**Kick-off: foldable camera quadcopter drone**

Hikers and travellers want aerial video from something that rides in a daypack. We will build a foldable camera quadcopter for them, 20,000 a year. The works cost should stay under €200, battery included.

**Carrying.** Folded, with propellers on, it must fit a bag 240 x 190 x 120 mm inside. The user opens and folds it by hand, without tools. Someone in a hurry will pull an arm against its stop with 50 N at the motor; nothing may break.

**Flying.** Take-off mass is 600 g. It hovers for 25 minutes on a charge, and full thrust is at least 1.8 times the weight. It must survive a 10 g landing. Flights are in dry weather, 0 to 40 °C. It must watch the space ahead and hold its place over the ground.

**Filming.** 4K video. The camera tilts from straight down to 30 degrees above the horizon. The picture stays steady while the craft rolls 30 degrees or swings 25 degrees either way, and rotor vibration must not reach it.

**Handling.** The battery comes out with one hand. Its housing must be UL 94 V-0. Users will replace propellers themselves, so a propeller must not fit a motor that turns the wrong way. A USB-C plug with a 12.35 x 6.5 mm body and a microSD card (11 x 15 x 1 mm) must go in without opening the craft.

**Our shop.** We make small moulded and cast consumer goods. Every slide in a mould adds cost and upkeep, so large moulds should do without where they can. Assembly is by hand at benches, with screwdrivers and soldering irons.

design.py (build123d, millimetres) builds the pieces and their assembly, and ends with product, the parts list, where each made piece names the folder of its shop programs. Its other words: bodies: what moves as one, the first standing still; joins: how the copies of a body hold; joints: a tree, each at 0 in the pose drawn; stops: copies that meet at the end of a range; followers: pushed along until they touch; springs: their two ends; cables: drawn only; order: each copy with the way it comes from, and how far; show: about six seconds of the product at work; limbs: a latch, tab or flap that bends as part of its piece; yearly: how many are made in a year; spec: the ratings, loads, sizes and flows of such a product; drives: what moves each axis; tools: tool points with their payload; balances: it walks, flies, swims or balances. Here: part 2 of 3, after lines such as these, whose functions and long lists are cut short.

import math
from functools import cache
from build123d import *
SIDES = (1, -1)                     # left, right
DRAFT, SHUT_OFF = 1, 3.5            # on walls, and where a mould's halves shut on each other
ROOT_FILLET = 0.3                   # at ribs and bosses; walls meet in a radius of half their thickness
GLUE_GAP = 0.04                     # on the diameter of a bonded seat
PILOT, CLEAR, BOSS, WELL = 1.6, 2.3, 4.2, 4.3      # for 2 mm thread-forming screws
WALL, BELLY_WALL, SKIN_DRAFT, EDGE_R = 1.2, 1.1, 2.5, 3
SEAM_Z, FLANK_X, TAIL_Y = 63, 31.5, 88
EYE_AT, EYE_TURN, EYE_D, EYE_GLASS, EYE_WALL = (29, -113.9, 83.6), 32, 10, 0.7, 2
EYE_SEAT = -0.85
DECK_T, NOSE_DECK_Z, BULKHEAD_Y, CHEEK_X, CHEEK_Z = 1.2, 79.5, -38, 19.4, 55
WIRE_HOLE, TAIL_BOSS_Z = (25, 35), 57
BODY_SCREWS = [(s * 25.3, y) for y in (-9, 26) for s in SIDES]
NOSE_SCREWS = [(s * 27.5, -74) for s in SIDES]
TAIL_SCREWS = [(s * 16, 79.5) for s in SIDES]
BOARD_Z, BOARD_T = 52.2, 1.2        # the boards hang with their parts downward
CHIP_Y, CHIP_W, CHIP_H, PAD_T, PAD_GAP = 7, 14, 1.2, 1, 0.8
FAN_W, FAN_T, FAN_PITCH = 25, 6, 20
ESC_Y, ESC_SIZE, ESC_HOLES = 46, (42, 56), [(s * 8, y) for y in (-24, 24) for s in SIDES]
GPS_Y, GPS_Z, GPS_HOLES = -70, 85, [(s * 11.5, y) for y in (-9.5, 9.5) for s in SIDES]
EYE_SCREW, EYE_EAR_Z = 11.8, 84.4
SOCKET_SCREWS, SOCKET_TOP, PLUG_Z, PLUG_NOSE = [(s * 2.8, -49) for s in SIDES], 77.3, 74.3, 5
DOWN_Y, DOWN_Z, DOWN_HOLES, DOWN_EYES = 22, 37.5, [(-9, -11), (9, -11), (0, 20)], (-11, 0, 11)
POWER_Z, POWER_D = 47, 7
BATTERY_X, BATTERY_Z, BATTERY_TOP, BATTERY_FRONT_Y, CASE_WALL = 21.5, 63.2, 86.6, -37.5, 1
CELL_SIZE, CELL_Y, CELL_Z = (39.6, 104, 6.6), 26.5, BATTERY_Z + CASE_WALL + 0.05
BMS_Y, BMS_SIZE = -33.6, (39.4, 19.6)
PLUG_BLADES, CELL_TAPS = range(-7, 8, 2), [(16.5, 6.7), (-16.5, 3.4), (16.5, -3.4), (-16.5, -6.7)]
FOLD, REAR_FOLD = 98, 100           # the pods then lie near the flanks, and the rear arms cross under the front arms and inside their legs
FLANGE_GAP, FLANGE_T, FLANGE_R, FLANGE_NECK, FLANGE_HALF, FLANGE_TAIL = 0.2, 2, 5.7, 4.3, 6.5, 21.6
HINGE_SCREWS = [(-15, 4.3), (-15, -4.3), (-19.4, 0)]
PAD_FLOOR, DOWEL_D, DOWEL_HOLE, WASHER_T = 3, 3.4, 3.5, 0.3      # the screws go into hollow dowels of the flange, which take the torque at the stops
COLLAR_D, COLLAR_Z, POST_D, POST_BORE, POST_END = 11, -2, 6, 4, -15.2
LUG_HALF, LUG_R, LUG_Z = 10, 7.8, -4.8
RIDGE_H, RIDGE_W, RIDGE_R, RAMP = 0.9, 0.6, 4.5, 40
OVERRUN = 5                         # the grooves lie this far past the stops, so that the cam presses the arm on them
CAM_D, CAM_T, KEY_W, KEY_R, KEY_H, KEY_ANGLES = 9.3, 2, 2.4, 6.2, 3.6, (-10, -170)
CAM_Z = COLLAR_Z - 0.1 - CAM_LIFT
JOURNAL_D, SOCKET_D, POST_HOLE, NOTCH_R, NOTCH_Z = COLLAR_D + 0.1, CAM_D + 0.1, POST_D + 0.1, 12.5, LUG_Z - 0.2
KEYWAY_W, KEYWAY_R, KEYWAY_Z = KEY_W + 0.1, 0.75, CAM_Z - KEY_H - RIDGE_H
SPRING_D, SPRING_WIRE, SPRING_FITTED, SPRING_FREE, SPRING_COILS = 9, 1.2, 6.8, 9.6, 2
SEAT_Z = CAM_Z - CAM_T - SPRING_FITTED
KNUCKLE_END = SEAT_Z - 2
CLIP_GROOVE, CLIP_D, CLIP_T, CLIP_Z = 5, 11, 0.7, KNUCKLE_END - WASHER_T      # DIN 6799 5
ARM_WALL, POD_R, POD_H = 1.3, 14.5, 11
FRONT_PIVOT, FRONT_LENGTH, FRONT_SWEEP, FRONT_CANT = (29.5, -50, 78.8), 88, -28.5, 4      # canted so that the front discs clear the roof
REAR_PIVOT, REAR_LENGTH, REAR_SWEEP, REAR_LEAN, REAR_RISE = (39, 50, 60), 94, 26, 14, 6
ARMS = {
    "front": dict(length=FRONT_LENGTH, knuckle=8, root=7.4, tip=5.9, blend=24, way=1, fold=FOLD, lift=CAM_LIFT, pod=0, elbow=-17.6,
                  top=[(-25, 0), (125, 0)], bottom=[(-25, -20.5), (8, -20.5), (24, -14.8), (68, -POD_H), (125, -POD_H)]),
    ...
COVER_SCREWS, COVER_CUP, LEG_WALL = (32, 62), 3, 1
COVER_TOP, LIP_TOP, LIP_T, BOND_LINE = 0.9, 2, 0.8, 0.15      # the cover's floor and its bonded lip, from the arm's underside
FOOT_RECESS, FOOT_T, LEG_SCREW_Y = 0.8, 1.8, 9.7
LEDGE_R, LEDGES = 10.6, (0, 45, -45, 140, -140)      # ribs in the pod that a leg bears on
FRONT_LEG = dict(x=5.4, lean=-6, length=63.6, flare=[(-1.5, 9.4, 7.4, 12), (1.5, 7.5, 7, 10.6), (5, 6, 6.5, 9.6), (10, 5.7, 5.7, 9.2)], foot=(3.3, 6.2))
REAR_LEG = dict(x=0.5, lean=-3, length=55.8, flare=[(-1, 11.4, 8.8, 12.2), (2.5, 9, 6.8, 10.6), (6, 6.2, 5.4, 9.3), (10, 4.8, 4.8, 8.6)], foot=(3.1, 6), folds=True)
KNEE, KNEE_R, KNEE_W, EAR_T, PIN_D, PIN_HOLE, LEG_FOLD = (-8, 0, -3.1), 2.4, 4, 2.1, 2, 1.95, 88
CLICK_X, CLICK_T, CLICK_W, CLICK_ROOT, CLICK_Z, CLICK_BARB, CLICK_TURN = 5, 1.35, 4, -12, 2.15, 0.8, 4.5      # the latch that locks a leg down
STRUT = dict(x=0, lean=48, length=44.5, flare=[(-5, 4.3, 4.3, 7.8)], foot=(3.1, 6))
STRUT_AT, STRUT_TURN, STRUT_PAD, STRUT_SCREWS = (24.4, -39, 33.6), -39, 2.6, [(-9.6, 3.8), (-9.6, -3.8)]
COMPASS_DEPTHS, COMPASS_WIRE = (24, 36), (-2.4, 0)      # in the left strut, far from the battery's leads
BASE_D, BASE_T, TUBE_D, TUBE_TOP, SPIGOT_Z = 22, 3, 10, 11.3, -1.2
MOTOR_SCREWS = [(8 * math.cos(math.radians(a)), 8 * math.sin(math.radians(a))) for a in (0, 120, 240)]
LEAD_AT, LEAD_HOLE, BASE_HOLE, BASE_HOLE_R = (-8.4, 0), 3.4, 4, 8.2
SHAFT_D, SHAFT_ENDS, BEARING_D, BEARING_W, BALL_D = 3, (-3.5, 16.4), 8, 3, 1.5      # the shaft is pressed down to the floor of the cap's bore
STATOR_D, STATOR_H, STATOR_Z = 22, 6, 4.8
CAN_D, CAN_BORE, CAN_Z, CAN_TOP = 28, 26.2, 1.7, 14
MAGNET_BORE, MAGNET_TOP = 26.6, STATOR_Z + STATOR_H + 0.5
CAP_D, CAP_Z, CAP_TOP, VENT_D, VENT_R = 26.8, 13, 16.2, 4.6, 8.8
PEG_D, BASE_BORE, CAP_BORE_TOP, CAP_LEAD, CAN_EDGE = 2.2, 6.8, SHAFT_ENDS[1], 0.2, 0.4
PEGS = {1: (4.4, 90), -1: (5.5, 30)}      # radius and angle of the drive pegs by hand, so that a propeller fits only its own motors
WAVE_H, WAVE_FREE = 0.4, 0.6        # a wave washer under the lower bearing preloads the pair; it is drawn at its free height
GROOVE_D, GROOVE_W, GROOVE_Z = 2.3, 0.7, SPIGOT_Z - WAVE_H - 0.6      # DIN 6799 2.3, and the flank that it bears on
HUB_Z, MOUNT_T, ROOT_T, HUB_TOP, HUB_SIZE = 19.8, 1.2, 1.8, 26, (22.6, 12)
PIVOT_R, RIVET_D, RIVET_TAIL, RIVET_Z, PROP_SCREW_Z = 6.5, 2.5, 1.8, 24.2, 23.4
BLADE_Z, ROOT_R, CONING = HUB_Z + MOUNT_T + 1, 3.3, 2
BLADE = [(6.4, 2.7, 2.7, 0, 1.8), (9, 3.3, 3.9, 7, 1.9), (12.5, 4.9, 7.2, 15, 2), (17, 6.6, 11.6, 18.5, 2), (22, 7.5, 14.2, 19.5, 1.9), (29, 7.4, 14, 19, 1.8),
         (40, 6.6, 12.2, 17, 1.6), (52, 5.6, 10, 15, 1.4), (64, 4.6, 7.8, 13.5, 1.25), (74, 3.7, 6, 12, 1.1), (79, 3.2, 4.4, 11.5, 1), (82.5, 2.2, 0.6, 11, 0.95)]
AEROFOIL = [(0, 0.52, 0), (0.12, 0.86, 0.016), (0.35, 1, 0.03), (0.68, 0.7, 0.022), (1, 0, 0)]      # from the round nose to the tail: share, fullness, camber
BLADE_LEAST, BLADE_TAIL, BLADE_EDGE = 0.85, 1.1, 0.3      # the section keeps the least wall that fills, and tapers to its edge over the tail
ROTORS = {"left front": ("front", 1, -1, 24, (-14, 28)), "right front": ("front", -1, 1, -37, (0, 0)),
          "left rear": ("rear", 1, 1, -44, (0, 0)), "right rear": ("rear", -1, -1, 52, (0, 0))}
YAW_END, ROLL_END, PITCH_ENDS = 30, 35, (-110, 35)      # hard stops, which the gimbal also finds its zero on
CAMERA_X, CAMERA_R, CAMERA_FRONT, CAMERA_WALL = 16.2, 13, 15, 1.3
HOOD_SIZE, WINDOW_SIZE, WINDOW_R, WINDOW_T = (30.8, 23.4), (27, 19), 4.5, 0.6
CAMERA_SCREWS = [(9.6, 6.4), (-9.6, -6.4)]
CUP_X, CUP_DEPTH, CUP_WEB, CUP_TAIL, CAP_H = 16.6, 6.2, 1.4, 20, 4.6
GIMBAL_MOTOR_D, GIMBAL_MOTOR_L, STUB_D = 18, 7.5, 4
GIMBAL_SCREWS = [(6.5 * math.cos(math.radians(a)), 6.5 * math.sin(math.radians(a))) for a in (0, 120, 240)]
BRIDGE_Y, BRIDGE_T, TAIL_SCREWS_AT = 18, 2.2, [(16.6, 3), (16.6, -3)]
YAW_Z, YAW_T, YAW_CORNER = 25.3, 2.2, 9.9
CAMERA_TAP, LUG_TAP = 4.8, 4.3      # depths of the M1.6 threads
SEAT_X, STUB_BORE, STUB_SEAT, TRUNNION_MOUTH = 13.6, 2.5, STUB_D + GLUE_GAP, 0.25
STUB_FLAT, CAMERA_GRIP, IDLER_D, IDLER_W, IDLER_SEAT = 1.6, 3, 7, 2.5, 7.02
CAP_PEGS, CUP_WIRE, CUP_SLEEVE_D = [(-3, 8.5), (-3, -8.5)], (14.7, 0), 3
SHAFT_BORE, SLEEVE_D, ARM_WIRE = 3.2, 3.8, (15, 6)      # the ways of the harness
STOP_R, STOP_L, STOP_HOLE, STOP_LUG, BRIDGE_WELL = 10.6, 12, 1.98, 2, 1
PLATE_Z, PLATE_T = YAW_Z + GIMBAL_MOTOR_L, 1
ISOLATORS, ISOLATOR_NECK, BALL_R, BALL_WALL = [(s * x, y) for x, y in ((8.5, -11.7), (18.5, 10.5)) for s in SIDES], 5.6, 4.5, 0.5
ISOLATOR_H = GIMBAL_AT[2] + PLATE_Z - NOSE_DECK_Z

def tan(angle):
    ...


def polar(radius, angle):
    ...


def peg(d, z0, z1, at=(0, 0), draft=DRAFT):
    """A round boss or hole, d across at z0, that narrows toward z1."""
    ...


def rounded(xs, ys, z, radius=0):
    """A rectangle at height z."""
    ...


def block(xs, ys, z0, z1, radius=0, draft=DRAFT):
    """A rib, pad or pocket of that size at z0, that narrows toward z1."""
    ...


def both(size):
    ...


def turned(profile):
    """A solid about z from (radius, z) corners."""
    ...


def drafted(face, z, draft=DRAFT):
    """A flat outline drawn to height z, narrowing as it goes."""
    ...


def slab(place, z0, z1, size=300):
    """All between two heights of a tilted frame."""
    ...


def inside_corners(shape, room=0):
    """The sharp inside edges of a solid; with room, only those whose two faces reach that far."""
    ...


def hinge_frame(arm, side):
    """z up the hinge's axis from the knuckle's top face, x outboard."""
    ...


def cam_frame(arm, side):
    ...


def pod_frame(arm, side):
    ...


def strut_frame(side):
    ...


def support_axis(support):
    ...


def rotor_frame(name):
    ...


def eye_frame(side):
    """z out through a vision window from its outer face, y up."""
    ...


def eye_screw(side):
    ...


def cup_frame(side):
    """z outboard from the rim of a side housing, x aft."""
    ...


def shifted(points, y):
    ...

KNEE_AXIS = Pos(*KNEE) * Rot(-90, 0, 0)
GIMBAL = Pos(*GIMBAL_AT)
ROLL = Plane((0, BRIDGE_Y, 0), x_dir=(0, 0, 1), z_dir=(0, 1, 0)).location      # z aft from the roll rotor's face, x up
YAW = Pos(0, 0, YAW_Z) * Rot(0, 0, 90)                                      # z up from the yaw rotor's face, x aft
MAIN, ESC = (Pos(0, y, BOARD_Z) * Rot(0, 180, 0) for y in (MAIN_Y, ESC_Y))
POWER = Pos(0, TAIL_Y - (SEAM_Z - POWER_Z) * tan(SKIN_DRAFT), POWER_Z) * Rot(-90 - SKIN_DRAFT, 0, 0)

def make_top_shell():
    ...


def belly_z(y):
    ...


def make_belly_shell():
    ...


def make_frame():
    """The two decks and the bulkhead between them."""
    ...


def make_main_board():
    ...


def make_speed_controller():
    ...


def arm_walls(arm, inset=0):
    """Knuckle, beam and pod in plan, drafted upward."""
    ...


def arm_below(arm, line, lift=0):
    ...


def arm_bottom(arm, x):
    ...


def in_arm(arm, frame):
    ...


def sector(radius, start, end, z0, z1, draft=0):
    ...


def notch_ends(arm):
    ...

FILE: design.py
def knuckle_room(arm):
    """Journal, keyed socket for cam and spring, and the notch that ends the fold."""
    axis = in_arm(arm, hinge_frame)
    with BuildPart() as part:
        add([axis * peg(JOURNAL_D, CAM_Z, 4, draft=0), axis * peg(SOCKET_D, SEAT_Z, 0, draft=-0.5), axis * peg(POST_HOLE, KNUCKLE_END - 0.4, 0, draft=0)])
        add([in_arm(arm, cam_frame) * Rot(0, 0, angle) * block((2, KEY_R + 0.1), both(KEYWAY_W - 0.03), KEYWAY_Z, 4, KEYWAY_R, -0.5) for angle in KEY_ANGLES])
        add(axis * sector(NOTCH_R, *notch_ends(arm), NOTCH_Z, 4, -0.5))
    return part.part


def edge_loop(faces):
    return [e for f in faces for e in f.edges() if sum(e in g.edges() for g in faces) == 1]


@cache
def arm_beam(arm):
    size, axis = ARMS[arm], in_arm(arm, hinge_frame)
    pod, top = Pos(size["length"], 0), size["pod"]
    with BuildPart() as recess:                    # under the knuckle, for clip and wires
        add(arm_walls(arm, ARM_WALL))
        add(slab(axis, KNUCKLE_END, 60), mode=Mode.SUBTRACT)
        add(block((-20, size["knuckle"] + 4), both(30), -24, 6, draft=0), mode=Mode.INTERSECT)
        fillet(recess.faces().sort_by(Axis.Z)[-1].edges().sort_by(Axis.X)[:-1], ROOT_FILLET)
    with BuildPart() as channel:                   # wire channel, open below
        add(arm_walls(arm, ARM_WALL))
        add(peg(2 * size["knuckle"] - 1.8, -23, 10, draft=-0.6), mode=Mode.SUBTRACT)
        fillet([e for e in channel.edges(Select.NEW) if abs((e % 0.5).Z) > 0.9], ARM_WALL / 2 + 0.05)
        add(arm_below(arm, "top", -ARM_WALL), mode=Mode.INTERSECT)
        if arm == "rear":
            add(slab(axis, -ARM_WALL, 20, 40), mode=Mode.SUBTRACT)
        fillet(edge_loop([f for f in channel.faces() if f.normal_at().Z > 0.8]), ARM_WALL / 2)
    with BuildPart() as inside:                    # bosses and ledges
        add([peg(BOSS, arm_bottom(arm, x) + COVER_CUP, 9, (x, 0), -0.5) for x in COVER_SCREWS])
        add([pod * peg(4, top + FOOT_RECESS + FOOT_T - POD_H, 9, (0, side * LEG_SCREW_Y), -0.5) for side in SIDES])
        add([pod * Rot(0, 0, a) * block((LEDGE_R, POD_R), both(0.9), top + FOOT_RECESS + FOOT_T - POD_H, 9, draft=-0.5) for a in LEDGES])
        add(arm_walls(arm, ARM_WALL / 2) & arm_below(arm, "top", -ARM_WALL / 2), mode=Mode.INTERSECT)
    with BuildPart() as part:
        add(arm_walls(arm))
        add(arm_below(arm, "top"), mode=Mode.INTERSECT)
        add(arm_below(arm, "bottom"), mode=Mode.SUBTRACT)
        fillet(edge_loop([f for f in part.faces() if f.normal_at().Z > 0.8]), 1.2)
        fillet(edge_loop([f for f in part.faces() if f.normal_at().Z < -0.8]), 0.9)
        if arm == "rear":
            add(slab(axis, 0, 20, 40), mode=Mode.SUBTRACT)
        add([channel.part, recess.part], mode=Mode.SUBTRACT)
        add(inside.part)
        fillet(inside_corners(part.part), ROOT_FILLET)
        for x in COVER_SCREWS:
            add(peg(PILOT + 0.1, arm_bottom(arm, x) + COVER_CUP, arm_bottom(arm, x) + COVER_CUP + 6.5, (x, 0), 0.5), mode=Mode.SUBTRACT)
        add([pod * peg(PILOT + 0.1, top + FOOT_RECESS + FOOT_T - POD_H, top - 2, (0, side * LEG_SCREW_Y), 0.5) for side in SIDES], mode=Mode.SUBTRACT)
        for d, at in [(TUBE_D + 0.15, (0, 0)), (LEAD_HOLE, LEAD_AT), *((2.2, at) for at in MOTOR_SCREWS)]:
            add(pod * peg(d, top - ARM_WALL - 0.1, top + 1, at, 0), mode=Mode.SUBTRACT)
    return part.part


def left_arm(arm):
    with BuildPart() as part:
        add(arm_beam(arm))
        add(knuckle_room(arm), mode=Mode.SUBTRACT)
    return part.part


def mirrored(shape):
    with BuildPart() as part:
        add(shape)
        mirror(about=Plane.XZ, mode=Mode.REPLACE)
    return part.part


def make_left_front_arm():
    return left_arm("front")


def make_right_front_arm():
    return mirrored(left_arm("front"))


def make_left_rear_arm():
    return left_arm("rear")


def make_right_rear_arm():
    return mirrored(left_arm("rear"))


def arm_cover(arm):
    """Closes the wire channel from below. Its lip is bonded to the channel's walls, which makes the arm a box that doesn't twist."""
    end, low = ARMS[arm]["length"] - POD_R + 1.3, ARMS[arm]["pod"] - POD_H
    with BuildPart() as tray:                      # the room inside the lip
        mouth = section(arm_walls(arm, ARM_WALL + BOND_LINE + LIP_T), Plane.XY.offset(low + LIP_TOP + 0.1), mode=Mode.PRIVATE)
        add(drafted(mouth.face(), -23, 0.6))
        add(Pos(-0.2, 0) * arm_below(arm, "bottom", COVER_TOP), mode=Mode.SUBTRACT)      # set back, so that the floor keeps its wall on the slopes
    with BuildPart() as part:
        add(arm_walls(arm, ARM_WALL + BOND_LINE))
        add(arm_below(arm, "bottom", LIP_TOP), mode=Mode.INTERSECT)
        add(tray.part, mode=Mode.SUBTRACT)
        fillet(inside_corners(part.part), ROOT_FILLET)
        add([peg(WELL + 2, arm_bottom(arm, x) - 1, arm_bottom(arm, x) + COVER_CUP, (x, 0), 2) for x in COVER_SCREWS])
        add(arm_below(arm, "bottom", 0.05), mode=Mode.SUBTRACT)
        add(block((end, 130), both(40), low - 1, 10, draft=-DRAFT), mode=Mode.SUBTRACT)
        for x in COVER_SCREWS:
            z = arm_bottom(arm, x) + COVER_CUP
            add([peg(WELL - 0.2, z - 1, z - 5, (x, 0), -2), peg(CLEAR, z - 2, z + 1, (x, 0), 0)], mode=Mode.SUBTRACT)
    return part.part


def make_front_arm_cover():
    return arm_cover("front")


def make_rear_arm_cover():
    return arm_cover("rear")


def ridge(z, length, half=RIDGE_W / 2):
    """The detent's wedge along x, its point downward from z."""
    with BuildPart() as part:
        with BuildSketch(Plane.YZ):
            wide = half + (RIDGE_H + 0.2) / tan(RAMP)
            Polygon((-half, z - RIDGE_H), (half, z - RIDGE_H), (wide, z + 0.2), (-wide, z + 0.2), align=None)
        extrude(amount=length / 2, both=True)
    return part.part


def make_hinge_post():
    """Flange with its dowels, stop lug, journal, detent ridge and the tube that the wires pass."""
    top, foot, groove = FLANGE_GAP + FLANGE_T, FLANGE_GAP - PAD_FLOOR, CLIP_Z - CLIP_T - 0.05
    with BuildPart() as part:
        with BuildSketch(Plane.XY.offset(FLANGE_GAP)) as sketch:
            Circle(FLANGE_R)
            ear = HINGE_SCREWS[0][0]
            half = [(0, FLANGE_NECK), (ear + 5, FLANGE_NECK), (ear + 1.2, FLANGE_HALF), (ear - 1.5, FLANGE_HALF), (-FLANGE_TAIL, 1.5)]
            Polygon(*half, *[(x, -y) for x, y in half[::-1]], align=None)
            fillet(sketch.vertices().filter_by_position(Axis.X, -FLANGE_TAIL - 1, -1), 2)
        extrude(amount=FLANGE_T)
        add(peg(COLLAR_D, FLANGE_GAP, COLLAR_Z, draft=0))
        add(sector(LUG_R, 180 - LUG_HALF, 180 + LUG_HALF, LUG_Z, FLANGE_GAP) - peg(COLLAR_D, COLLAR_Z, LUG_Z, draft=0))
        add(ridge(COLLAR_Z, 12) & peg(2 * RIDGE_R, 0, -5, draft=0))
        add(turned([(0, 0), (POST_D / 2, 0), (POST_D / 2, CLIP_Z), (CLIP_GROOVE / 2, CLIP_Z), (CLIP_GROOVE / 2, groove), (POST_D / 2 - 0.05, groove),
                    (POST_D / 2 - 0.05, POST_END + 0.2), (POST_D / 2 - 0.25, POST_END), (0, POST_END)]))
        add([Pos(*at) * turned([(0, FLANGE_GAP), (DOWEL_D / 2, FLANGE_GAP), (DOWEL_D / 2, foot + 0.2), (DOWEL_D / 2 - 0.2, foot), (0, foot)]) for at in HINGE_SCREWS])
        add(turned([(0, POST_END), (POST_BORE / 2, POST_END), (POST_BORE / 2 + 0.06, top - 1.2), (POST_BORE / 2 + 1.3, top), (0, top)]), mode=Mode.SUBTRACT)
        add([peg(2, foot, top, at, 0) for at in HINGE_SCREWS], mode=Mode.SUBTRACT)      # M2
    return part.part


def make_hinge_cam():
    """Keyed in the knuckle."""
    with BuildPart() as part:
        with BuildSketch():
            for angle in KEY_ANGLES:
                with Locations(Rot(0, 0, angle) * Pos(KEY_R, 0)):
                    RectangleRounded(3, KEY_W, 0.6, align=(Align.MAX, Align.CENTER))
        extrude(amount=-KEY_H)
        add(peg(CAM_D, -CAM_T, -KEY_H, draft=0), mode=Mode.SUBTRACT)
        add(peg(CAM_D, 0, -CAM_T, draft=0))
        add(peg(POST_D + 0.12, 0, -CAM_T, draft=0), mode=Mode.SUBTRACT)
        add([Rot(0, 0, 90 + way * (FOLD / 2 + OVERRUN)) * ridge(-0.1, 14, RIDGE_W / 2 - 0.2 / tan(RAMP)) for way in SIDES], mode=Mode.SUBTRACT)
    return part.part


def make_hinge_spring():
    return ring(SPRING_D - 2 * SPRING_WIRE, SPRING_D, 0, SPRING_FITTED)


def leg_section(depth, inboard, outboard, width, wall=0):
    return rounded((wall - inboard, outboard - wall), both(width - 2 * wall), -depth, 0.45 * width - wall)


def leg_hollow(size, wall=LEG_WALL):
    """The core of a leg."""
    length, (half, width), last = size["length"], size["foot"], size["flare"][-1]
    along = lambda depth: [a + (b - a) * (depth - last[0]) / (length - last[0]) for a, b in zip(last[1:], (half, half, width))]
    rows = [(depth, *along(depth)) for depth in (-12, length - 1.5 - wall)]
    if len(size["flare"]) > 1:                     # it opens out under the flare
        _, inboard, outboard, _ = size["flare"][1]
        top, under_flange = (along(-12)[0], along(-1.5)[0]) if size.get("folds") else (inboard, inboard - 0.3)
        rows[:1] = [(-12, top, outboard, along(-12)[2]), (-1.5, under_flange, outboard - 0.3, along(-1.5)[2]), (7, *along(7))]
    return Solid.make_loft([leg_section(*row, wall).outer_wire() for row in rows], ruled=True)


def shank(size):
    """A tapered leg down its own axis."""
    length, (half, width) = size["length"], size["foot"]
    with BuildPart() as part:
        loft([leg_section(*size["flare"][-1]), leg_section(length, half, half, width)], ruled=True)
        fillet(part.faces().sort_by(Axis.Z)[0].edges(), 2.3)
        if len(size["flare"]) > 1:
            loft([leg_section(*row) for row in size["flare"]])
    return part.part


def support(size, flange, screws):
    """A hollow leg with the flange that it is screwed on by."""
    mount = support_axis(size).inverse()
    with BuildPart() as part:
        add(shank(size))
        add(slab(mount, -FOOT_T / 2, 20), mode=Mode.SUBTRACT)
        add(drafted(flange, 15, -2) & slab(mount, -FOOT_T, 0))
        add([leg_hollow(size), *screws], mode=Mode.SUBTRACT)
    return part.part


def make_front_leg():
    middle = (support_axis(FRONT_LEG).inverse() * Pos(0, 0, -FOOT_T / 2)).position
    with BuildSketch(Plane.XY.offset(-6)) as flange:
        with Locations((middle.X, 0)):
            Circle(POD_R - ARM_WALL - 0.85)
    return support(FRONT_LEG, flange.sketch.face(), [peg(CLEAR + 0.2, -6, 6, (middle.X, side * LEG_SCREW_Y), 0) for side in SIDES])


def knee_room():
    """Where the ears of the leg's base lie."""
    return block((-20, KNEE[0] + KNEE_R + 0.25), both(20), KNEE[2] - KNEE_R - 0.5, 6, draft=-SHUT_OFF)


def click_slot():
    return block((0, 9), both(CLICK_W + 2), CLICK_ROOT, 6, draft=-0.5)


def click_width():
    """The latch's drafted width, down to the end of the rib under its root."""
    return block((0, 16), both(CLICK_W + 0.5), CLICK_ROOT - 20, CLICK_Z + 3, draft=0.5)


def click():
    """The latch: a strip of the leg's outboard wall, whose barb lies on top of the base."""
    root, tip = CLICK_X - 0.25, CLICK_Z + 2.2
    with BuildPart() as part:
        with BuildSketch(Plane.XZ):
            Polygon((root - CLICK_T - 0.35, CLICK_ROOT - 20), (root - 0.75, CLICK_ROOT - 0.3), (root, CLICK_ROOT - 0.3), (CLICK_X, CLICK_Z), (CLICK_X + CLICK_BARB, CLICK_Z),
                    (CLICK_X + CLICK_BARB, CLICK_Z + 0.4), (CLICK_X - 0.4, tip), (CLICK_X - CLICK_T + 0.05, tip), align=None)
        extrude(amount=CLICK_W, both=True)
        add(click_width(), mode=Mode.INTERSECT)
    return part.part


def make_rear_leg():
    """Its top stands against the base, outboard of the pin, so that the ground presses it open."""
    x, _, z = KNEE
    with BuildPart() as part:
        add(shank(REAR_LEG))
        add([slab(support_axis(REAR_LEG).inverse(), -FOOT_T, 20), knee_room()], mode=Mode.SUBTRACT)
        with BuildSketch(Plane.XZ):
            with Locations((x, z)):
                Circle(KNEE_R)
            Polygon((x, z + KNEE_R), (x - KNEE_R * 0.7, z - KNEE_R * 0.7), (-4, -9.5), (-3, -9.5), (-3, z + KNEE_R), align=None)
        extrude(amount=KNEE_W / 2, both=True)
        add([leg_hollow(REAR_LEG), click_slot(), KNEE_AXIS * peg(PIN_HOLE, -6, 6, draft=0)], mode=Mode.SUBTRACT)
        add(click())
    return part.part


def make_leg_base():
    """Screwed into a rear pod, with two ears for the leg's pin and a window for its latch."""
    axis = support_axis(REAR_LEG) * KNEE_AXIS
    (x, _, z), edge = axis.position, (support_axis(REAR_LEG) * Pos(CLICK_X, 0, CLICK_Z)).position.X + 0.1
    with BuildPart() as part:
        add(peg(2 * (POD_R - ARM_WALL - 0.6), 0, -FOOT_T, draft=2))
        for side in SIDES:
            with BuildSketch(Plane.XZ.offset(side * (KNEE_W / 2 + 0.1))):
                with Locations((x, z)):
                    Circle(KNEE_R)
                Polygon((x - KNEE_R, z), (x + KNEE_R, z), (x + KNEE_R + 0.05, 0.1 - FOOT_T), (x - KNEE_R - 1, 0.1 - FOOT_T), align=None)
            extrude(amount=side * EAR_T)
        loft([rounded((edge - 3.4, edge + more), both(CLICK_W + 0.6 + more / 4), level) for more, level in ((0, 0), (0.8, -FOOT_T))], ruled=True, mode=Mode.SUBTRACT)
        add([axis * peg(PIN_HOLE, -6, 6, draft=0), *(peg(CLEAR, 0, -FOOT_T, (0, side * LEG_SCREW_Y), 0) for side in SIDES)], mode=Mode.SUBTRACT)
    return part.part


def make_strut():
    mount = support_axis(STRUT).inverse()
    return support(STRUT, rounded((-8.2, 4.3), both(12), -11, 2.5), [mount * peg(CLEAR, -FOOT_T - 1, 1, at, 0) for at in STRUT_SCREWS])


# Motors and propellers

def ring(inner, outer, z0, z1):
    return turned([(inner / 2, z0), (outer / 2, z0), (outer / 2, z1), (inner / 2, z1)])


def base_outside():
    r, t = BASE_D / 2, TUBE_D / 2
    return [(t - 0.3, SPIGOT_Z), (t, SPIGOT_Z + 0.3), (t, 0), (r - 0.3, 0), (r, 0.3), (r, BASE_T - 0.3), (r - 0.3, BASE_T), (t + 1, BASE_T),
            (t + 1, STATOR_Z), (t, STATOR_Z), (t, TUBE_TOP - 0.3), (t - 0.3, TUBE_TOP)]


def base_inside():
    seat, bore = BEARING_D / 2 - 0.007, BASE_BORE / 2      # bearings MR83, pressed in
    return [(seat + 0.3, TUBE_TOP), (seat, TUBE_TOP - 0.3), (seat, TUBE_TOP - BEARING_W), (bore, TUBE_TOP - BEARING_W),
            (bore, SPIGOT_Z + BEARING_W), (seat, SPIGOT_Z + BEARING_W), (seat, SPIGOT_Z + 0.3), (seat + 0.3, SPIGOT_Z)]


def make_motor_base():
    with BuildPart() as part:
        add(turned(base_outside() + base_inside()))
        add([peg(2, 0, BASE_T, at, 0) for at in MOTOR_SCREWS], mode=Mode.SUBTRACT)      # M2 on a 16 mm circle
        add([peg(LEAD_HOLE, 0, BASE_T, LEAD_AT, 0), *(peg(BASE_HOLE, 0, BASE_T, polar(BASE_HOLE_R, side * 60), 0) for side in SIDES)], mode=Mode.SUBTRACT)
    return part.part


def make_motor_can():
    """The magnets are pushed up to the step in its bore."""
    with BuildPart() as part:
        add(ring(CAN_BORE, CAN_D, CAN_Z, CAN_TOP))
        fillet([e for e in part.edges().filter_by(GeomType.CIRCLE) if e.radius > CAN_D / 2 - 0.1], CAN_EDGE)
        add(peg(MAGNET_BORE, CAN_Z, MAGNET_TOP, draft=0), mode=Mode.SUBTRACT)
    return part.part


def cap_underside():
    spigot = (CAN_BORE - GLUE_GAP) / 2
    return [(2.1, TUBE_TOP), (2.1, TUBE_TOP + 0.4), (3.2, TUBE_TOP + 0.4), (3.2, CAP_Z), (spigot - 0.3, CAP_Z), (spigot, CAP_Z + 0.3), (spigot, CAN_TOP), (CAP_D / 2, CAN_TOP), (CAP_D / 2, CAP_TOP - 0.6)]


def cap_top():
    return [(CAP_D / 2, CAP_TOP - 0.6), (CAP_D / 2 - 0.6, CAP_TOP), (2.7, CAP_TOP), (2.7, HUB_Z), (2, HUB_Z), (2, HUB_Z + 0.7), (1.7, HUB_Z + 1)]


def drive_pegs(hand):
    radius, angle = PEGS[hand]
    return [polar(side * radius, angle) for side in SIDES]

def motor_cap(hand):
    with BuildPart() as part:
        add(turned([(0, TUBE_TOP), *cap_underside(), *cap_top()[1:], (0, HUB_Z + 1)]))
        add([peg(SHAFT_D - 0.02, TUBE_TOP, CAP_BORE_TOP, draft=0), peg(2, TUBE_TOP, HUB_Z + 1, draft=0)], mode=Mode.SUBTRACT)      # pressed on the shaft; M2
        add([peg(VENT_D, CAP_Z, CAP_TOP, polar(VENT_R, a), 0) for a in range(0, 360, 60)], mode=Mode.SUBTRACT)
        add([peg(PEG_D, CAP_Z, CAP_TOP, at, 0) for at in drive_pegs(hand)], mode=Mode.SUBTRACT)
        add(peg(SHAFT_D + 2 * CAP_LEAD, TUBE_TOP, TUBE_TOP + 2 * CAP_LEAD, draft=45), mode=Mode.SUBTRACT)
    return part.part


def make_motor_cap():
    return motor_cap(1)


def make_motor_cap_clockwise():
    return motor_cap(-1)


def make_motor_shaft():
    r, root, (low, high) = SHAFT_D / 2, GROOVE_D / 2, SHAFT_ENDS
    return turned([(0, low), (r - 0.3, low), (r, low + 0.3), (r, GROOVE_Z), (root, GROOVE_Z), (root, GROOVE_Z + GROOVE_W), (r, GROOVE_Z + GROOVE_W), (r, high - 1), (r - 0.2, high), (0, high)])


def hub_outline(z):
    with BuildSketch(Plane.XY.offset(z)) as sketch:
        SlotOverall(*HUB_SIZE)
    return sketch.sketch.face()


def propeller_mount(hand):
    with BuildPart() as part:
        add(drafted(hub_outline(HUB_Z + MOUNT_T), HUB_Z, 3))
        add([peg(PEG_D - 0.1, HUB_Z, CAP_TOP - 3, at, 0.6) for at in drive_pegs(hand)])      # drive pegs, deeper than the screw's 2.4 of thread, so that a wrong propeller finds none
        add([peg(4.1, HUB_Z, HUB_TOP, draft=0), *(peg(RIVET_TAIL + 0.1, HUB_Z, HUB_TOP, (side * PIVOT_R, 0), 0) for side in SIDES)], mode=Mode.SUBTRACT)
    return part.part


def make_propeller_mount():
    return propeller_mount(1)


def make_propeller_mount_clockwise():
    return propeller_mount(-1)


def make_propeller_hub():
    z = HUB_Z + MOUNT_T + ROOT_T + 0.2
    with BuildPart() as part:
        add(drafted(hub_outline(z), HUB_TOP, 2))
        fillet(part.faces().sort_by(Axis.Z)[-1].edges(), 1.1)
        add(block(both(5.6), both(HUB_SIZE[1] - 0.1), z, HUB_Z + MOUNT_T, 0.6, 2))      # spacer between the blade roots
        add(block(both(3), (1, 9), HUB_TOP - 1.4, HUB_TOP + 1, draft=-3), mode=Mode.SUBTRACT)
        for side in SIDES:
            add([peg(5.8, RIVET_Z, HUB_TOP + 1, (side * PIVOT_R, 0), -5), peg(RIVET_D + 0.1, z, HUB_TOP, (side * PIVOT_R, 0), 0)], mode=Mode.SUBTRACT)
        add([peg(4.2, PROP_SCREW_Z, HUB_TOP + 1, draft=-2), peg(2.2, HUB_Z, HUB_TOP, draft=0)], mode=Mode.SUBTRACT)
    return part.part


def rivet_body():
    """Head, pivot and tail. The shoulder stands on the mount, so that setting the tail leaves the blade free."""
    r, t, shoulder = RIVET_D / 2, RIVET_TAIL / 2, HUB_Z + MOUNT_T - RIVET_Z
    return [(0, 1), (1.7, 1), (2.2, 0.5), (2.2, 0), (r, 0), (r, shoulder), (t, shoulder), (t, shoulder - MOUNT_T)]


def make_blade_rivet():
    end = rivet_body()[-1][1]
    return turned([*rivet_body(), (1.6, end), (1.6, end - 0.3), (1.3, end - 0.6), (0, end - 0.6)])


def blade_points(row):
    """Upper and lower points of a section, from behind its nose to the trailing edge."""
    r, lead, trail, pitch, thick = row
    foil = min((r - BLADE[0][0]) / 6, 1)           # the flat root turns into an aerofoil
    start, end = lead - 0.375 * BLADE_LEAST, min(BLADE_TAIL, (lead + trail) / 3) - trail
    stations = [(start + share * (end - start), max(thick * full, BLADE_LEAST), camber) for share, full, camber in AEROFOIL] + [(-trail, BLADE_EDGE, 0)]
    middle = lambda y, camber: Vector(r, y, y * tan(pitch) + foil * camber * (lead + trail) + (r - BLADE[0][0]) * tan(CONING))
    return [[middle(y, camber) + Vector(0, 0, side * (thick + foil * (depth - thick)) / 2) for y, depth, camber in stations] for side in SIDES]


def foil_line(points):
    return [Edge.make_spline(points[:-1], parameters=[share for share, _, _ in AEROFOIL]), Edge.make_line(*points[-2:])]


@cache
def make_blade_anticlockwise():
    sections = []
    for row in BLADE:
        upper, lower = blade_points(row)
        nose = Edge.make_three_point_arc(lower[0], (row[0], row[1], (upper[0].Z + lower[0].Z) / 2), upper[0])
        sections.append(Wire([*foil_line(upper), Edge.make_line(upper[-1], lower[-1]), *foil_line(lower), nose]))
    with BuildPart() as part:
        with BuildSketch():
            Circle(ROOT_R)
            with Locations((BLADE[0][0] / 2, 0)):
                Rectangle(BLADE[0][0], 2 * BLADE[0][1])
        extrude(amount=ROOT_T / 2, both=True)
        add(peg(RIVET_D + 0.16, -2, 2, draft=0), mode=Mode.SUBTRACT)
        add(Solid.make_loft(sections))
    return part.part


def make_blade_clockwise():
    return mirrored(make_blade_anticlockwise())


# Gimbal

def make_camera_front():
    xs, ys = both(2 * CAMERA_X), both(2 * CAMERA_R)
    shrunk = lambda span, by: (span[0] + by, span[1] - by)
    with BuildPart() as part:
        loft([rounded(xs, ys, 0, 4), rounded(*map(both, HOOD_SIZE), CAMERA_FRONT, 6.4)], ruled=True)
        fillet(part.faces().sort_by(Axis.Z)[-1].edges(), 0.9)
        loft([rounded(shrunk(xs, CAMERA_WALL), shrunk(ys, CAMERA_WALL), 0, 2.7), rounded(*(shrunk(both(v), CAMERA_WALL) for v in HOOD_SIZE), CAMERA_FRONT - 2.2, 5)], ruled=True, mode=Mode.SUBTRACT)
        add([block((side * SEAT_X, side * 15.3), both(8), 0, CAMERA_FRONT - 1.6, draft=-1.5) & block(both(30.2), both(20), 0, 20, draft=2) for side in SIDES])      # seats of the pitch axle
        add([peg(3.6, 1, CAMERA_FRONT - 1.6, at, -2) for at in CAMERA_SCREWS])
        add(block((-CUP_X - STOP_LUG, 1 - CAMERA_X), (9.1, 10.9), 0, STOP_LUG, draft=3))      # pitch stop, inside the right housing
        add(block(*(both(v + 0.2) for v in WINDOW_SIZE), CAMERA_FRONT - 1, CAMERA_FRONT + 1, WINDOW_R + 0.1, -3), mode=Mode.SUBTRACT)
        add(peg(15, CAMERA_FRONT - 3, CAMERA_FRONT, draft=-3), mode=Mode.SUBTRACT)
        add(axle_seats(), mode=Mode.SUBTRACT)
        add([Pos(*at, 1) * tapped_hole(CAMERA_TAP, 1.2) for at in CAMERA_SCREWS], mode=Mode.SUBTRACT)
    return part.part


def tapped_hole(depth, beyond):
    """M1.6 along z, with the tap drill's hole and point beyond the thread."""
    return turned([(0, 0), (0.8, 0), (0.8, depth), (0.625, depth), (0.625, depth + beyond - 0.37), (0, depth + beyond)])


def flatted_stub(z0, z1, play=0):
    """The pitch motor's shaft, with its flat toward -x."""
    return peg(STUB_D + play, z0, z1, draft=0) & block((-STUB_FLAT - play / 2, 5), both(10), z0, z1, draft=0)


def axle_seats():
    """Trunnion and motor shaft are bonded in these, so that the camera has no backlash."""
    return [Rot(0, -90, 0) * peg(STUB_SEAT, 12, 18, draft=0), Rot(0, 90, 0) * flatted_stub(12, 18, GLUE_GAP)]


def drum(inset):
    with BuildPart() as part:
        with BuildSketch() as sketch:
            x, r = CAMERA_X - inset, CAMERA_R - inset
            Polygon((-x, 0), (x, 0), (x - r * tan(1.5), r), (r * tan(1.5) - x, r), align=None)
            fillet(sketch.vertices().group_by(Axis.Y)[-1], 3.6 - inset)
        revolve(axis=Axis.X, revolution_arc=-180)
    return part.part


def make_camera_back():
    with BuildPart() as inside:
        add([block((side * SEAT_X, side * 17), both(8), 0, -14, draft=-1.5) for side in SIDES])
        add([peg(5.6, 0, -14, at, -2) for at in CAMERA_SCREWS])
        add(drum(CAMERA_WALL / 2), mode=Mode.INTERSECT)
    with BuildPart() as part:
        add(drum(0))
        add(drum(CAMERA_WALL), mode=Mode.SUBTRACT)
        add(inside.part)
        add(Rot(0, 90, 0) * peg(STUB_SEAT, -18, 18, draft=0), mode=Mode.SUBTRACT)
        for at in CAMERA_SCREWS:
            add([peg(3.5, -CAMERA_GRIP, -15, at, -2), peg(1.8, 0, -5, at, 0)], mode=Mode.SUBTRACT)
    return part.part


def trunnion_outside():
    r, end = (STUB_D - 0.01) / 2, CUP_X + CUP_DEPTH + IDLER_W - SEAT_X
    return [(r - 0.3, end), (r, end - 0.3), (r, 0), (3, 0), (3, -1)]


def make_trunnion():
    """Hollow idler axle for the camera's wires, from its collar outboard."""
    outside = trunnion_outside()
    return turned([(STUB_BORE / 2, outside[0][1] - TRUNNION_MOUTH), (STUB_BORE / 2 + TRUNNION_MOUTH, outside[0][1]), *outside, (STUB_BORE / 2, outside[-1][1])])


def cup_outline(z, inset=0):
    with BuildSketch(Plane.XY.offset(z)) as sketch:
        Circle(CAMERA_R - inset)
        Polygon((0, inset - 9), (CUP_TAIL - inset, inset - 5.8), (CUP_TAIL - inset, 5.8 - inset), (0, 9 - inset), align=None)
        fillet(sketch.vertices().group_by(Axis.X)[-1], 2.8 - inset)
        fillet(sketch.vertices().filter_by_position(Axis.X, 5, CAMERA_R), 4 + inset)
    return sketch.sketch.face()


def make_side_housing():
    top = CUP_DEPTH + CUP_WEB
    with BuildPart() as part:
        add(peg(2 * CAMERA_R - 0.1, CUP_DEPTH, 0, draft=2))
        fillet(part.faces().sort_by(Axis.Z)[0].edges(), 0.5)
        extrude(cup_outline(CUP_DEPTH), amount=CUP_WEB)
        add(peg(2 * CAMERA_R - 3, 0, CUP_DEPTH, draft=3), mode=Mode.SUBTRACT)
        lean = (CUP_DEPTH - STOP_LUG) * tan(2)     # pitch stops
        for end, ys in zip(PITCH_ENDS, ((lean - STOP_LUG - 1.7, lean - STOP_LUG), (-lean, 1.7 - lean))):
            add(Rot(0, 0, end - 90) * block((9.3, CAMERA_R - 0.8), ys, CUP_DEPTH, 0.6, draft=2))
        add(peg(IDLER_D + 2.4, top, CUP_DEPTH + IDLER_W, draft=3))
        add(peg(IDLER_SEAT, 0, 12, draft=0), mode=Mode.SUBTRACT)      # bearing MR74, bonded
        add([peg(1.8, CUP_DEPTH, top, at, 0) for at in GIMBAL_SCREWS + TAIL_SCREWS_AT + CAP_PEGS], mode=Mode.SUBTRACT)
        add(peg(CUP_SLEEVE_D, CUP_DEPTH, top, CUP_WIRE, 0), mode=Mode.SUBTRACT)
    return part.part


def make_side_cap():
    z = CUP_DEPTH + CUP_WEB
    with BuildPart() as part:
        loft([cup_outline(z), cup_outline(z + CAP_H, 0.2)], ruled=True)
        fillet(part.faces().sort_by(Axis.Z)[-1].edges(), 2)
        with BuildPart(mode=Mode.SUBTRACT) as room:
            loft([cup_outline(z, 1), cup_outline(z + CAP_H - 1, 1.15)], ruled=True)
            fillet(room.faces().sort_by(Axis.Z)[-1].edges(), 1)
        for at in CAP_PEGS:
            add([peg(2.6, z, z + CAP_H - 0.5, at, -DRAFT), peg(1.75, z, z - 1.3, at, 2)])
    return part.part


def bridge_lugs():
    return [Plane((x, side * (CUP_X + CUP_DEPTH), y - BRIDGE_Y), z_dir=(0, -side, 0)).location for side in SIDES for y, x in TAIL_SCREWS_AT]


def make_roll_bridge():
    """Joins the side housings to the roll rotor."""
    end = CUP_X + CUP_DEPTH
    with BuildPart() as part:
        with BuildSketch() as sketch:
            Circle(GIMBAL_MOTOR_D / 2)
            Rectangle(10, 2 * end)
            fillet(sketch.vertices().filter_by_position(Axis.Y, -9, 9).filter_by(lambda v: abs(v.Y) > 1), 3)
            with Locations((-6.4, 0)):             # room for the hood when the camera looks down and aft
                Rectangle(5, GIMBAL_MOTOR_D, align=(Align.MAX, Align.CENTER), mode=Mode.SUBTRACT)
            for side in SIDES:                     # roll stops
                with Locations(Rot(0, 0, side * ROLL_END) * Pos(STOP_R - 2, side * (PIN_D / 2 + 1.2))):
                    RectangleRounded(6.4, 2.4, 0.6)
        extrude(amount=-BRIDGE_T)
        add([lug * peg(3.6, 0, 6.4, draft=0) for lug in bridge_lugs()])
        add([lug * tapped_hole(LUG_TAP, 1.1) for lug in bridge_lugs()], mode=Mode.SUBTRACT)
        add([peg(SLEEVE_D, 0, -BRIDGE_T, draft=0), *(peg(1.8, 0, -BRIDGE_T, at, 0) for at in GIMBAL_SCREWS)], mode=Mode.SUBTRACT)
        add([peg(3.4, BRIDGE_WELL - BRIDGE_T, -BRIDGE_T, at, -5) for at in GIMBAL_SCREWS], mode=Mode.SUBTRACT)
    return part.part


def yaw_outline(reach):
    """One limb of the yaw arm: round about its motor, widening toward the corner along x."""
    r = GIMBAL_MOTOR_D / 2
    with BuildSketch() as sketch:
        with BuildLine():
            ThreePointArc(polar(r, 92), (-r, 0), polar(r, -92))
            Polyline(polar(r, -92), (reach, -YAW_CORNER), (reach, YAW_CORNER), polar(r, 92))
        make_face()
    return sketch.sketch.face()


def yaw_arm_holes():
    """Each limb, with its holes for the harness, the motor's screws and the stop pin, and those that lighten it."""
    common = [(SLEEVE_D, (0, 0)), (STOP_HOLE, (STOP_R, 0)), *((1.8, at) for at in GIMBAL_SCREWS)]
    return [(YAW * Pos(0, 0, -YAW_T), common + [(6, (16.6, side * 4.4)) for side in SIDES]),
            (ROLL * Pos(0, 0, GIMBAL_MOTOR_L), common + [(SLEEVE_D, ARM_WIRE), (6, (15, -4.6))])]


def make_yaw_arm():
    """Hangs from the yaw rotor and carries the roll motor behind the camera."""
    back = BRIDGE_Y + GIMBAL_MOTOR_L + YAW_T
    with BuildPart() as part:
        extrude(YAW * yaw_outline(back - YAW_T / 2), amount=YAW_T, dir=(0, 0, -1))
        extrude(ROLL * Pos(0, 0, GIMBAL_MOTOR_L) * yaw_outline(YAW_Z - YAW_T / 2), amount=YAW_T, dir=(0, 1, 0))
        with BuildSketch(Plane.YZ) as corner:
            Polygon((back, YAW_Z), (back - 6, YAW_Z), (back - 6, YAW_Z - YAW_T), (back - YAW_T, YAW_Z - 6), (back, YAW_Z - 6), align=None)
            fillet(corner.vertices().sort_by_distance((back, YAW_Z))[0], 1)
        extrude(amount=YAW_CORNER + 0.2, both=True)
        add([limb * peg(d, 0, YAW_T, at, 0) for limb, holes in yaw_arm_holes() for d, at in holes], mode=Mode.SUBTRACT)
    return part.part


def plate_outline():
    """(x, y, radius) round the four ears; the flanks of the notch behind are the yaw stops."""
    (a, b), (c, d), rim = ISOLATORS[0], ISOLATORS[2], 4.4
    flank = lambda y: (y * tan(YAW_END) + PIN_D / 2 / math.cos(math.radians(YAW_END)), y)
    half = [(a + rim, b - rim, 4), (a + rim, -3, 8), (c + rim, d - 3.6, 4), (c + rim, d + rim, 4), (*flank(d + rim), 2), (*flank(7.2), 0.8)]
    return half + [(0, STOP_R - 0.7, 8)] + [(-x, y, r) for x, y, r in half[::-1]]


def plate_holes():
    return [(ISOLATOR_NECK, at) for at in ISOLATORS] + [(SLEEVE_D, (0, 0))] + [(1.8, (-y, x)) for x, y in GIMBAL_SCREWS]


def make_damping_plate():
    with BuildPart() as part:
        with BuildSketch() as sketch:
            Polygon(*[corner[:2] for corner in plate_outline()], align=None)
            for x, y, radius in plate_outline():
                fillet(sketch.vertices().sort_by_distance((x, y))[0], radius)
            for d, at in plate_holes():
                with Locations(at):
                    Circle(d / 2, mode=Mode.SUBTRACT)
        extrude(amount=PLATE_T)
    return part.part


def make_isolator():
    """A thin silicone ball with a neck and a button at each end, from the deck's top face."""
    neck, h = ISOLATOR_NECK / 2, ISOLATOR_H
    seat, bore = neck + 0.5, neck - BALL_WALL
    end = lambda z, way, grip: [(seat, z), (neck, z), (neck, z + way * grip), (neck + 0.7, z + way * grip), (neck + 0.7, z + way * (grip + 0.5)), (neck, z + way * (grip + 1)),
                                (bore, z + way * (grip + 1)), (bore, z - way * 0.3), (seat - 0.25, z - way * 0.44)]
    with BuildPart() as part:
        with BuildSketch(Plane.XZ):
            with BuildLine():
                low, high = end(0, -1, DECK_T), end(h, 1, PLATE_T)
                Polyline(low)
                Polyline(high)
                ThreePointArc(low[0], (BALL_R, h / 2), high[0])
                ThreePointArc(low[-1], (BALL_R - BALL_WALL, h / 2), high[-1])
            make_face()
        revolve(axis=Axis.Z)
    return part.part


# Bought parts

def screw(d, length, head, height):
    return turned([(0, -length), (d / 2 - 0.3, -length), (d / 2, 0.3 - length), (d / 2, 0), (head / 2, 0), (head / 2, height / 2), (head / 3, height), (0, height)])


def race(inner, outer, width, edge=0.12):
    a, b = inner / 2, outer / 2
    return turned([(a + edge, 0), (b - edge, 0), (b, edge), (b, width - edge), (b - edge, width), (a + edge, width), (a, width - edge), (a, edge)])


def motor_bearing():
    track = lambda d: Pos(0, 0, BEARING_W / 2) * Solid.make_torus((SHAFT_D + BEARING_D) / 4, d / 2)
    return race(SHAFT_D, 4.6, BEARING_W) - track(BALL_D + 0.04), race(6.4, BEARING_D, BEARING_W) + track(BALL_D)


def make_tapping_screw(length):
    return turned([(0, -length), (0.2, -length), (1, 1.6 - length), (1, 0), (1.9, 0), (1.9, 0.9), (1.3, 1.66), (0, 1.66)])


def make_e_clip(groove, outside, thickness):
    with BuildPart() as part:
        with BuildSketch():
            Circle(outside / 2)
            Circle(groove / 2, mode=Mode.SUBTRACT)
            Polygon((0, 0.42 * groove), (0, -0.42 * groove), (outside, -0.42 * groove), (outside, 0.42 * groove), align=None, mode=Mode.SUBTRACT)
        extrude(amount=thickness)
    return part.part


def make_stator():
    with BuildPart() as part:
        add(race(TUBE_D + 0.05, TUBE_D + 2.8, STATOR_H, 0.2))
        add(ring(STATOR_D - 1.6, STATOR_D, 0, STATOR_H))
        for a in range(0, 360, 30):
            add(Rot(0, 0, a) * block((6.2, 10.3), both(2.8), -1.2, STATOR_H + 1.2, 0.6, 0))
            add(Rot(0, 0, a + 15) * block((10, 12), both(1.2), -1, 8, draft=0), mode=Mode.SUBTRACT)
    return part.part


def make_magnet_ring():
    with BuildPart() as part:
        add(ring(STATOR_D + 0.6, MAGNET_BORE - 0.06, -0.5, STATOR_H + 0.5))
        add([Rot(0, 0, k * 360 / 14) * block((11, 12.5), both(0.8), -1, 8, draft=0) for k in range(14)], mode=Mode.SUBTRACT)
    return part.part


def make_gimbal_stator(length=GIMBAL_MOTOR_L, base=2.8, bore=SHAFT_BORE):
    """Mounting base at z = length, with the wound stator inside the rotor."""
    with BuildPart() as part:
        add(turned([(bore / 2 + 0.8, 2.9), (7.4, 2.9), (7.4, length - base), (GIMBAL_MOTOR_D / 2, length - base), (GIMBAL_MOTOR_D / 2, length), (bore / 2 + 0.8, length)]))
        add([peg(1.6, length, length - base + 0.2, at, 0) for at in GIMBAL_SCREWS], mode=Mode.SUBTRACT)
    return part.part


def gimbal_bell(length, base, bore):
    r, shaft = GIMBAL_MOTOR_D / 2, bore / 2 + 0.75
    return turned([(bore / 2, 0), (r, 0), (r, length - base - 0.2), (7.6, length - base - 0.2), (7.6, 2.8), (shaft, 2.8), (shaft, length - 0.2), (bore / 2, length - 0.2)])


def make_gimbal_rotor():
    with BuildPart() as part:
        add(gimbal_bell(GIMBAL_MOTOR_L, 2.8, SHAFT_BORE))
        add([peg(1.6, 0, 2.6, at, 0) for at in GIMBAL_SCREWS], mode=Mode.SUBTRACT)
    return part.part


def make_pitch_rotor():
    with BuildPart() as part:
        add(gimbal_bell(CUP_DEPTH, 2.6, STUB_BORE))
        add(flatted_stub(SEAT_X - CUP_X, 0))
        add(peg(6, SEAT_X - 1 - CUP_X, SEAT_X - CUP_X, draft=0))
        add(peg(STUB_BORE, -5, 1, draft=0), mode=Mode.SUBTRACT)
    return part.part


def make_camera_module():
    with BuildPart() as part:
        add(block(both(24), both(18), 0, 1, 1.5, 0))
        add(block(both(13), both(13), 1, 5, 1, 0))
        add(turned([(0, 5), (6.2, 5), (6.2, 10), (6.8, 10), (6.8, 13.2), (5.4, 13.2), (4, 12), (2.6, 12), (1.6, 12.6), (0, 12.8)]))
        add([*(peg(1.8, 0, 1, at, 0) for at in CAMERA_SCREWS), block((-14, -8), both(4), 0, 1, 1, 0)], mode=Mode.SUBTRACT)      # its lead leaves in the notch
    return part.part


def make_vision_camera():
    ear = EYE_EAR_Z - EYE_AT[2]
    with BuildPart() as part:
        add(block(both(8), (NOSE_DECK_Z - EYE_AT[2], 4), -4.8, -9.2, 0.5, 0))
        add(peg(6, -4.8, -2.8, draft=0))
        add(block(both(5), (ear, ear + 1), -9.2, -EYE_SCREW - 2.2, draft=0))
        add(Pos(0, 0, -EYE_SCREW) * Rot(-90, 0, 0) * peg(2.2, 0, 3, draft=0), mode=Mode.SUBTRACT)
    return part.part


def make_receiver():
    with BuildPart() as part:
        add(block(both(28), both(24), 0, 1, 2, 0))
        add(block(both(18), both(18), 1, 5, 2, 0))
        add([peg(2.2, 0, 1, at, 0) for at in GPS_HOLES], mode=Mode.SUBTRACT)
    return part.part


def make_downward_sensor():
    with BuildPart() as part:
        add(block(both(23), (-16, 23), 0, 1, 2, 0))
        add([peg(6.4, 0, belly_z(DOWN_Y + y) + 0.4 - DOWN_Z, (0, y), 0) for y in DOWN_EYES])
        add([peg(2.2, 0, 1, at, 0) for at in DOWN_HOLES], mode=Mode.SUBTRACT)
    return part.part


def make_battery_plug():
    """On the back of the battery board; its live contacts lie deep in slots."""
    face = BATTERY_FRONT_Y - BMS_Y
    with BuildPart() as part:
        add(block(both(16), both(4.2), 0, face - PLUG_NOSE, draft=0))
        add([block((x - 0.25, x + 0.25), both(3.4), face, face - PLUG_NOSE, draft=0) for x in PLUG_BLADES], mode=Mode.SUBTRACT)
    return part.part


def make_battery_socket():
    top, floor = SOCKET_TOP, BATTERY_FRONT_Y - PLUG_NOSE - 0.4
    with BuildPart() as part:
        add(block(both(19), (BATTERY_FRONT_Y - 8, BATTERY_FRONT_Y - 0.2), top, PLUG_Z - 3.6, draft=0))
        add(block(both(13), (SOCKET_SCREWS[0][1] - 2.5, BATTERY_FRONT_Y - 8), top, top - 1.4, draft=0))
        add(block(both(16.6), (floor, BATTERY_FRONT_Y), PLUG_Z - 2.3, PLUG_Z + 2.3, draft=0), mode=Mode.SUBTRACT)
        add([block((x - 0.25, x + 0.25), (floor, BATTERY_FRONT_Y - 0.8), PLUG_Z - 1.4, PLUG_Z + 1.4, draft=0) for x in PLUG_BLADES])
        add([peg(2.2, top, top - 2, at, 0) for at in SOCKET_SCREWS], mode=Mode.SUBTRACT)
    return part.part


def make_power_button():
    return turned([(0, -9), (POWER_D / 2 - 0.5, -9), (POWER_D / 2 - 0.5, -5), (POWER_D / 2, -5), (POWER_D / 2, 0), (4.4, 0), (4.4, 0.8), (2.6, 0.8), (2.6, 1.4), (0, 1.4)])


def make_button_nut():
    with BuildPart() as part:
        with BuildSketch():
            RegularPolygon(4.5, 6, major_radius=False)
            Circle(POWER_D / 2, mode=Mode.SUBTRACT)
        extrude(amount=-2)
    return part.part


def wall_strip(size, depths, thickness, gap):
    """A strip on the inside of a hollow support's flank."""
    first, (_, width), length = size["flare"][-1], size["foot"], size["length"]
    slope = (first[3] - width) / 2 / (length - first[0])
    corner = lambda depth, inward: (first[3] / 2 - LEG_WALL - slope * (depth - first[0]) - gap - inward, -depth)
    with BuildPart() as part:
        with BuildSketch(Plane.YZ):
            Polygon(corner(depths[0], 0), corner(depths[0], thickness), corner(depths[1], thickness), corner(depths[1], 0), align=None)
        extrude(amount=1.2, both=True)
    return part.part


def make_antenna():
    return wall_strip(FRONT_LEG, (2, 32), 0.5, 0.03)


def make_compass():
    return wall_strip(STRUT, COMPASS_DEPTHS, 1.4, 0.13)


def make_fan():
    with BuildPart() as part:
        add(block(both(FAN_W), both(FAN_W), 0, -FAN_T, 2, 0))
        add(ring(12, FAN_W - 1.4, -FAN_T, 0), mode=Mode.SUBTRACT)
        add([Rot(0, 0, a) * block((5, FAN_W / 2), both(1), 0, -1, draft=0) for a in range(45, 360, 90)])
        add([peg(2.4, 0, -FAN_T, (a * FAN_PITCH / 2, b * FAN_PITCH / 2), 0) for a in SIDES for b in SIDES], mode=Mode.SUBTRACT)
    return part.part


def make_pin(length, bore=0):
    r = PIN_D / 2
    return turned([(bore / 2, 0), (r - 0.15, 0), (r, 0.3), (r, length - 0.3), (r - 0.15, length), (bore / 2, length)])


def down(x, y, z):
    """A screw that is driven upward."""
    return Pos(x, y, z) * Rot(180, 0, 0)


def along_arm(arm, frame):
    return [frame(arm, side) for side in SIDES]


CORNERS = [ROTORS[name][:2] for name in ROTORS]      # (arm, side) in the order of the copies
HINGES, PODS, ROTOR_FRAMES = [hinge_frame(*c) for c in CORNERS], [pod_frame(*c) for c in CORNERS], [rotor_frame(name) for name in ROTORS]
CLIP_FRAMES = [hinge_frame(arm, side) * Rot(0, 0, 180 + side * (FRONT_SWEEP if arm == "front" else REAR_SWEEP - 6)) * Pos(0, 0, CLIP_Z - CLIP_T) for arm, side in CORNERS]
HANDED = {hand: [rotor_frame(name) for name in ROTORS if ROTORS[name][2] == hand] for hand in SIDES}
SEATS = (SPIGOT_Z, TUBE_TOP - BEARING_W)
PITCH = cup_frame(1)
TRUNNION = GIMBAL * Rot(0, -90, 0) * Pos(0, 0, SEAT_X)
IDLER = cup_frame(-1) * Pos(0, 0, CUP_DEPTH)
# Sleeves in the gimbal's cable holes, by the piece that holds each; z is the way that they come from
SLEEVES = [("Damping plate-1", GIMBAL * Pos(0, 0, PLATE_Z)), ("Yaw arm-1", GIMBAL * YAW * Rot(180, 0, 0)), ("Yaw arm-1", GIMBAL * ROLL * Pos(0, 0, GIMBAL_MOTOR_L)),
           ("Roll bridge-1", GIMBAL * ROLL * Rot(180, 0, 0)), ("Yaw arm-1", GIMBAL * ROLL * Pos(*ARM_WIRE, GIMBAL_MOTOR_L))]
STOP_PINS = [GIMBAL * YAW * Pos(STOP_R, 0, -YAW_T), GIMBAL * ROLL * Pos(STOP_R, 0, GIMBAL_MOTOR_L + YAW_T) * Rot(180, 0, 0)]

if __name__ == "__main__":
    post, cam, spring, hinge_clip = make_hinge_post(), make_hinge_cam(), make_hinge_spring(), make_e_clip(CLIP_GROOVE, CLIP_D, CLIP_T)
    washer, thrust_washer, post_sleeve = ring(2.2, 5, 0, WASHER_T), ring(POST_D + 0.05, 12, 0, WASHER_T), ring(3.4, POST_BORE - GLUE_GAP, POST_END - 0.4, FLANGE_GAP + 1)
    base, can, shaft, stator, magnets, wave = make_motor_base(), make_motor_can(), make_motor_shaft(), make_stator(), make_magnet_ring(), ring(3.1, 4.4, -WAVE_FREE, 0)
    caps, mounts = {1: make_motor_cap(), -1: make_motor_cap_clockwise()}, {1: make_propeller_mount(), -1: make_propeller_mount_clockwise()}
    leg_base, leg_pin, stop_pin = make_leg_base(), make_pin(8, 1.5), make_pin(STOP_L)
    (inner, outer), shaft_clip = motor_bearing(), make_e_clip(GROOVE_D, 6, 0.6)
    hub, rivet, blades = make_propeller_hub(), make_blade_rivet(), {1: make_blade_anticlockwise(), -1: make_blade_clockwise()}
    front_cover, rear_cover, front_leg, rear_leg, strut, antenna = make_front_arm_cover(), make_rear_arm_cover(), make_front_leg(), make_rear_leg(), make_strut(), make_antenna()
    housing, side_cap, isolator, gimbal_stator, gimbal_rotor = make_side_housing(), make_side_cap(), make_isolator(), make_gimbal_stator(), make_gimbal_rotor()
    eye, eye_glass, cell = make_vision_camera(), peg(EYE_D, EYE_SEAT, EYE_SEAT + EYE_GLASS, draft=0), block(both(CELL_SIZE[0]), both(CELL_SIZE[1]), 0, CELL_SIZE[2], 2, 0)
    lead_sleeve, gimbal_sleeve, cup_sleeve = ring(2.6, LEAD_HOLE - GLUE_GAP, -ARM_WALL - 0.2, BASE_T), ring(3, SLEEVE_D - GLUE_GAP, 0, YAW_T), ring(2.2, CUP_SLEEVE_D - GLUE_GAP, 0, CUP_WEB)
    tap5, tap6, tap8, tap12 = (make_tapping_screw(length) for length in (5, 6, 8, 12))
    m2x4, m2x5, m2x10 = (screw(2, length, 4, 1.6) for length in (4, 5, 10))
    m16x3, m16x4, m16x5, m16x8 = (screw(1.6, length, 3.2, 1.3) for length in (3, 4, 5, 8))
    assembly = Compound(children=[
        Location() * make_frame(),  # Frame-1
        Location() * make_top_shell(),  # Top shell-1
        Location() * make_belly_shell(),  # Belly shell-1
        *[down(x, y, SEAM_Z - DECK_T - 1.4) * tap8 for x, y in BODY_SCREWS],  # Body screw
        *[down(x, y, TAIL_BOSS_Z - 1.4) * tap6 for x, y in TAIL_SCREWS],  # Tail screw
        *[down(x, y, NOSE_DECK_Z - DECK_T) * tap8 for x, y in NOSE_SCREWS],  # Nose screw
        *[strut_frame(side) * support_axis(STRUT) * strut for side in SIDES],  # Strut
        *[strut_frame(side) * down(x, y, -FOOT_T) * tap6 for side in SIDES for x, y in STRUT_SCREWS],  # Strut screw
        strut_frame(1) * support_axis(STRUT) * make_compass(),  # Compass-1
        *[eye_frame(side) * eye_glass for side in SIDES],  # Vision window
        *[eye_frame(side) * eye for side in SIDES],  # Vision camera
        *[Pos(*eye_screw(side), EYE_EAR_Z + 1) * tap5 for side in SIDES],  # Vision screw
        Pos(0, GPS_Y, GPS_Z) * make_receiver(),  # Satellite receiver-1
        *[Pos(x, y, GPS_Z + 1) * tap5 for x, y in shifted(GPS_HOLES, GPS_Y)],  # Receiver screw
        Pos(0, DOWN_Y, DOWN_Z) * make_downward_sensor(),  # Downward sensor-1
        *[Pos(x, y, DOWN_Z + 1) * tap5 for x, y in shifted(DOWN_HOLES, DOWN_Y)],  # Sensor screw
        POWER * make_power_button(),  # Power button-1
        POWER * Pos(0, 0, -BELLY_WALL) * make_button_nut(),  # Button nut-1
        ESC * make_speed_controller(),  # Speed controller-1
        *[down(x, y, BOARD_Z - BOARD_T) * tap6 for x, y in shifted(ESC_HOLES, ESC_Y)],  # Controller screw
        MAIN * make_main_board(),  # Main board-1
        MAIN * Pos(0, CHIP_Y, BOARD_T) * block(both(CHIP_W), both(CHIP_W), 0, CHIP_H, draft=0),  # Processor-1
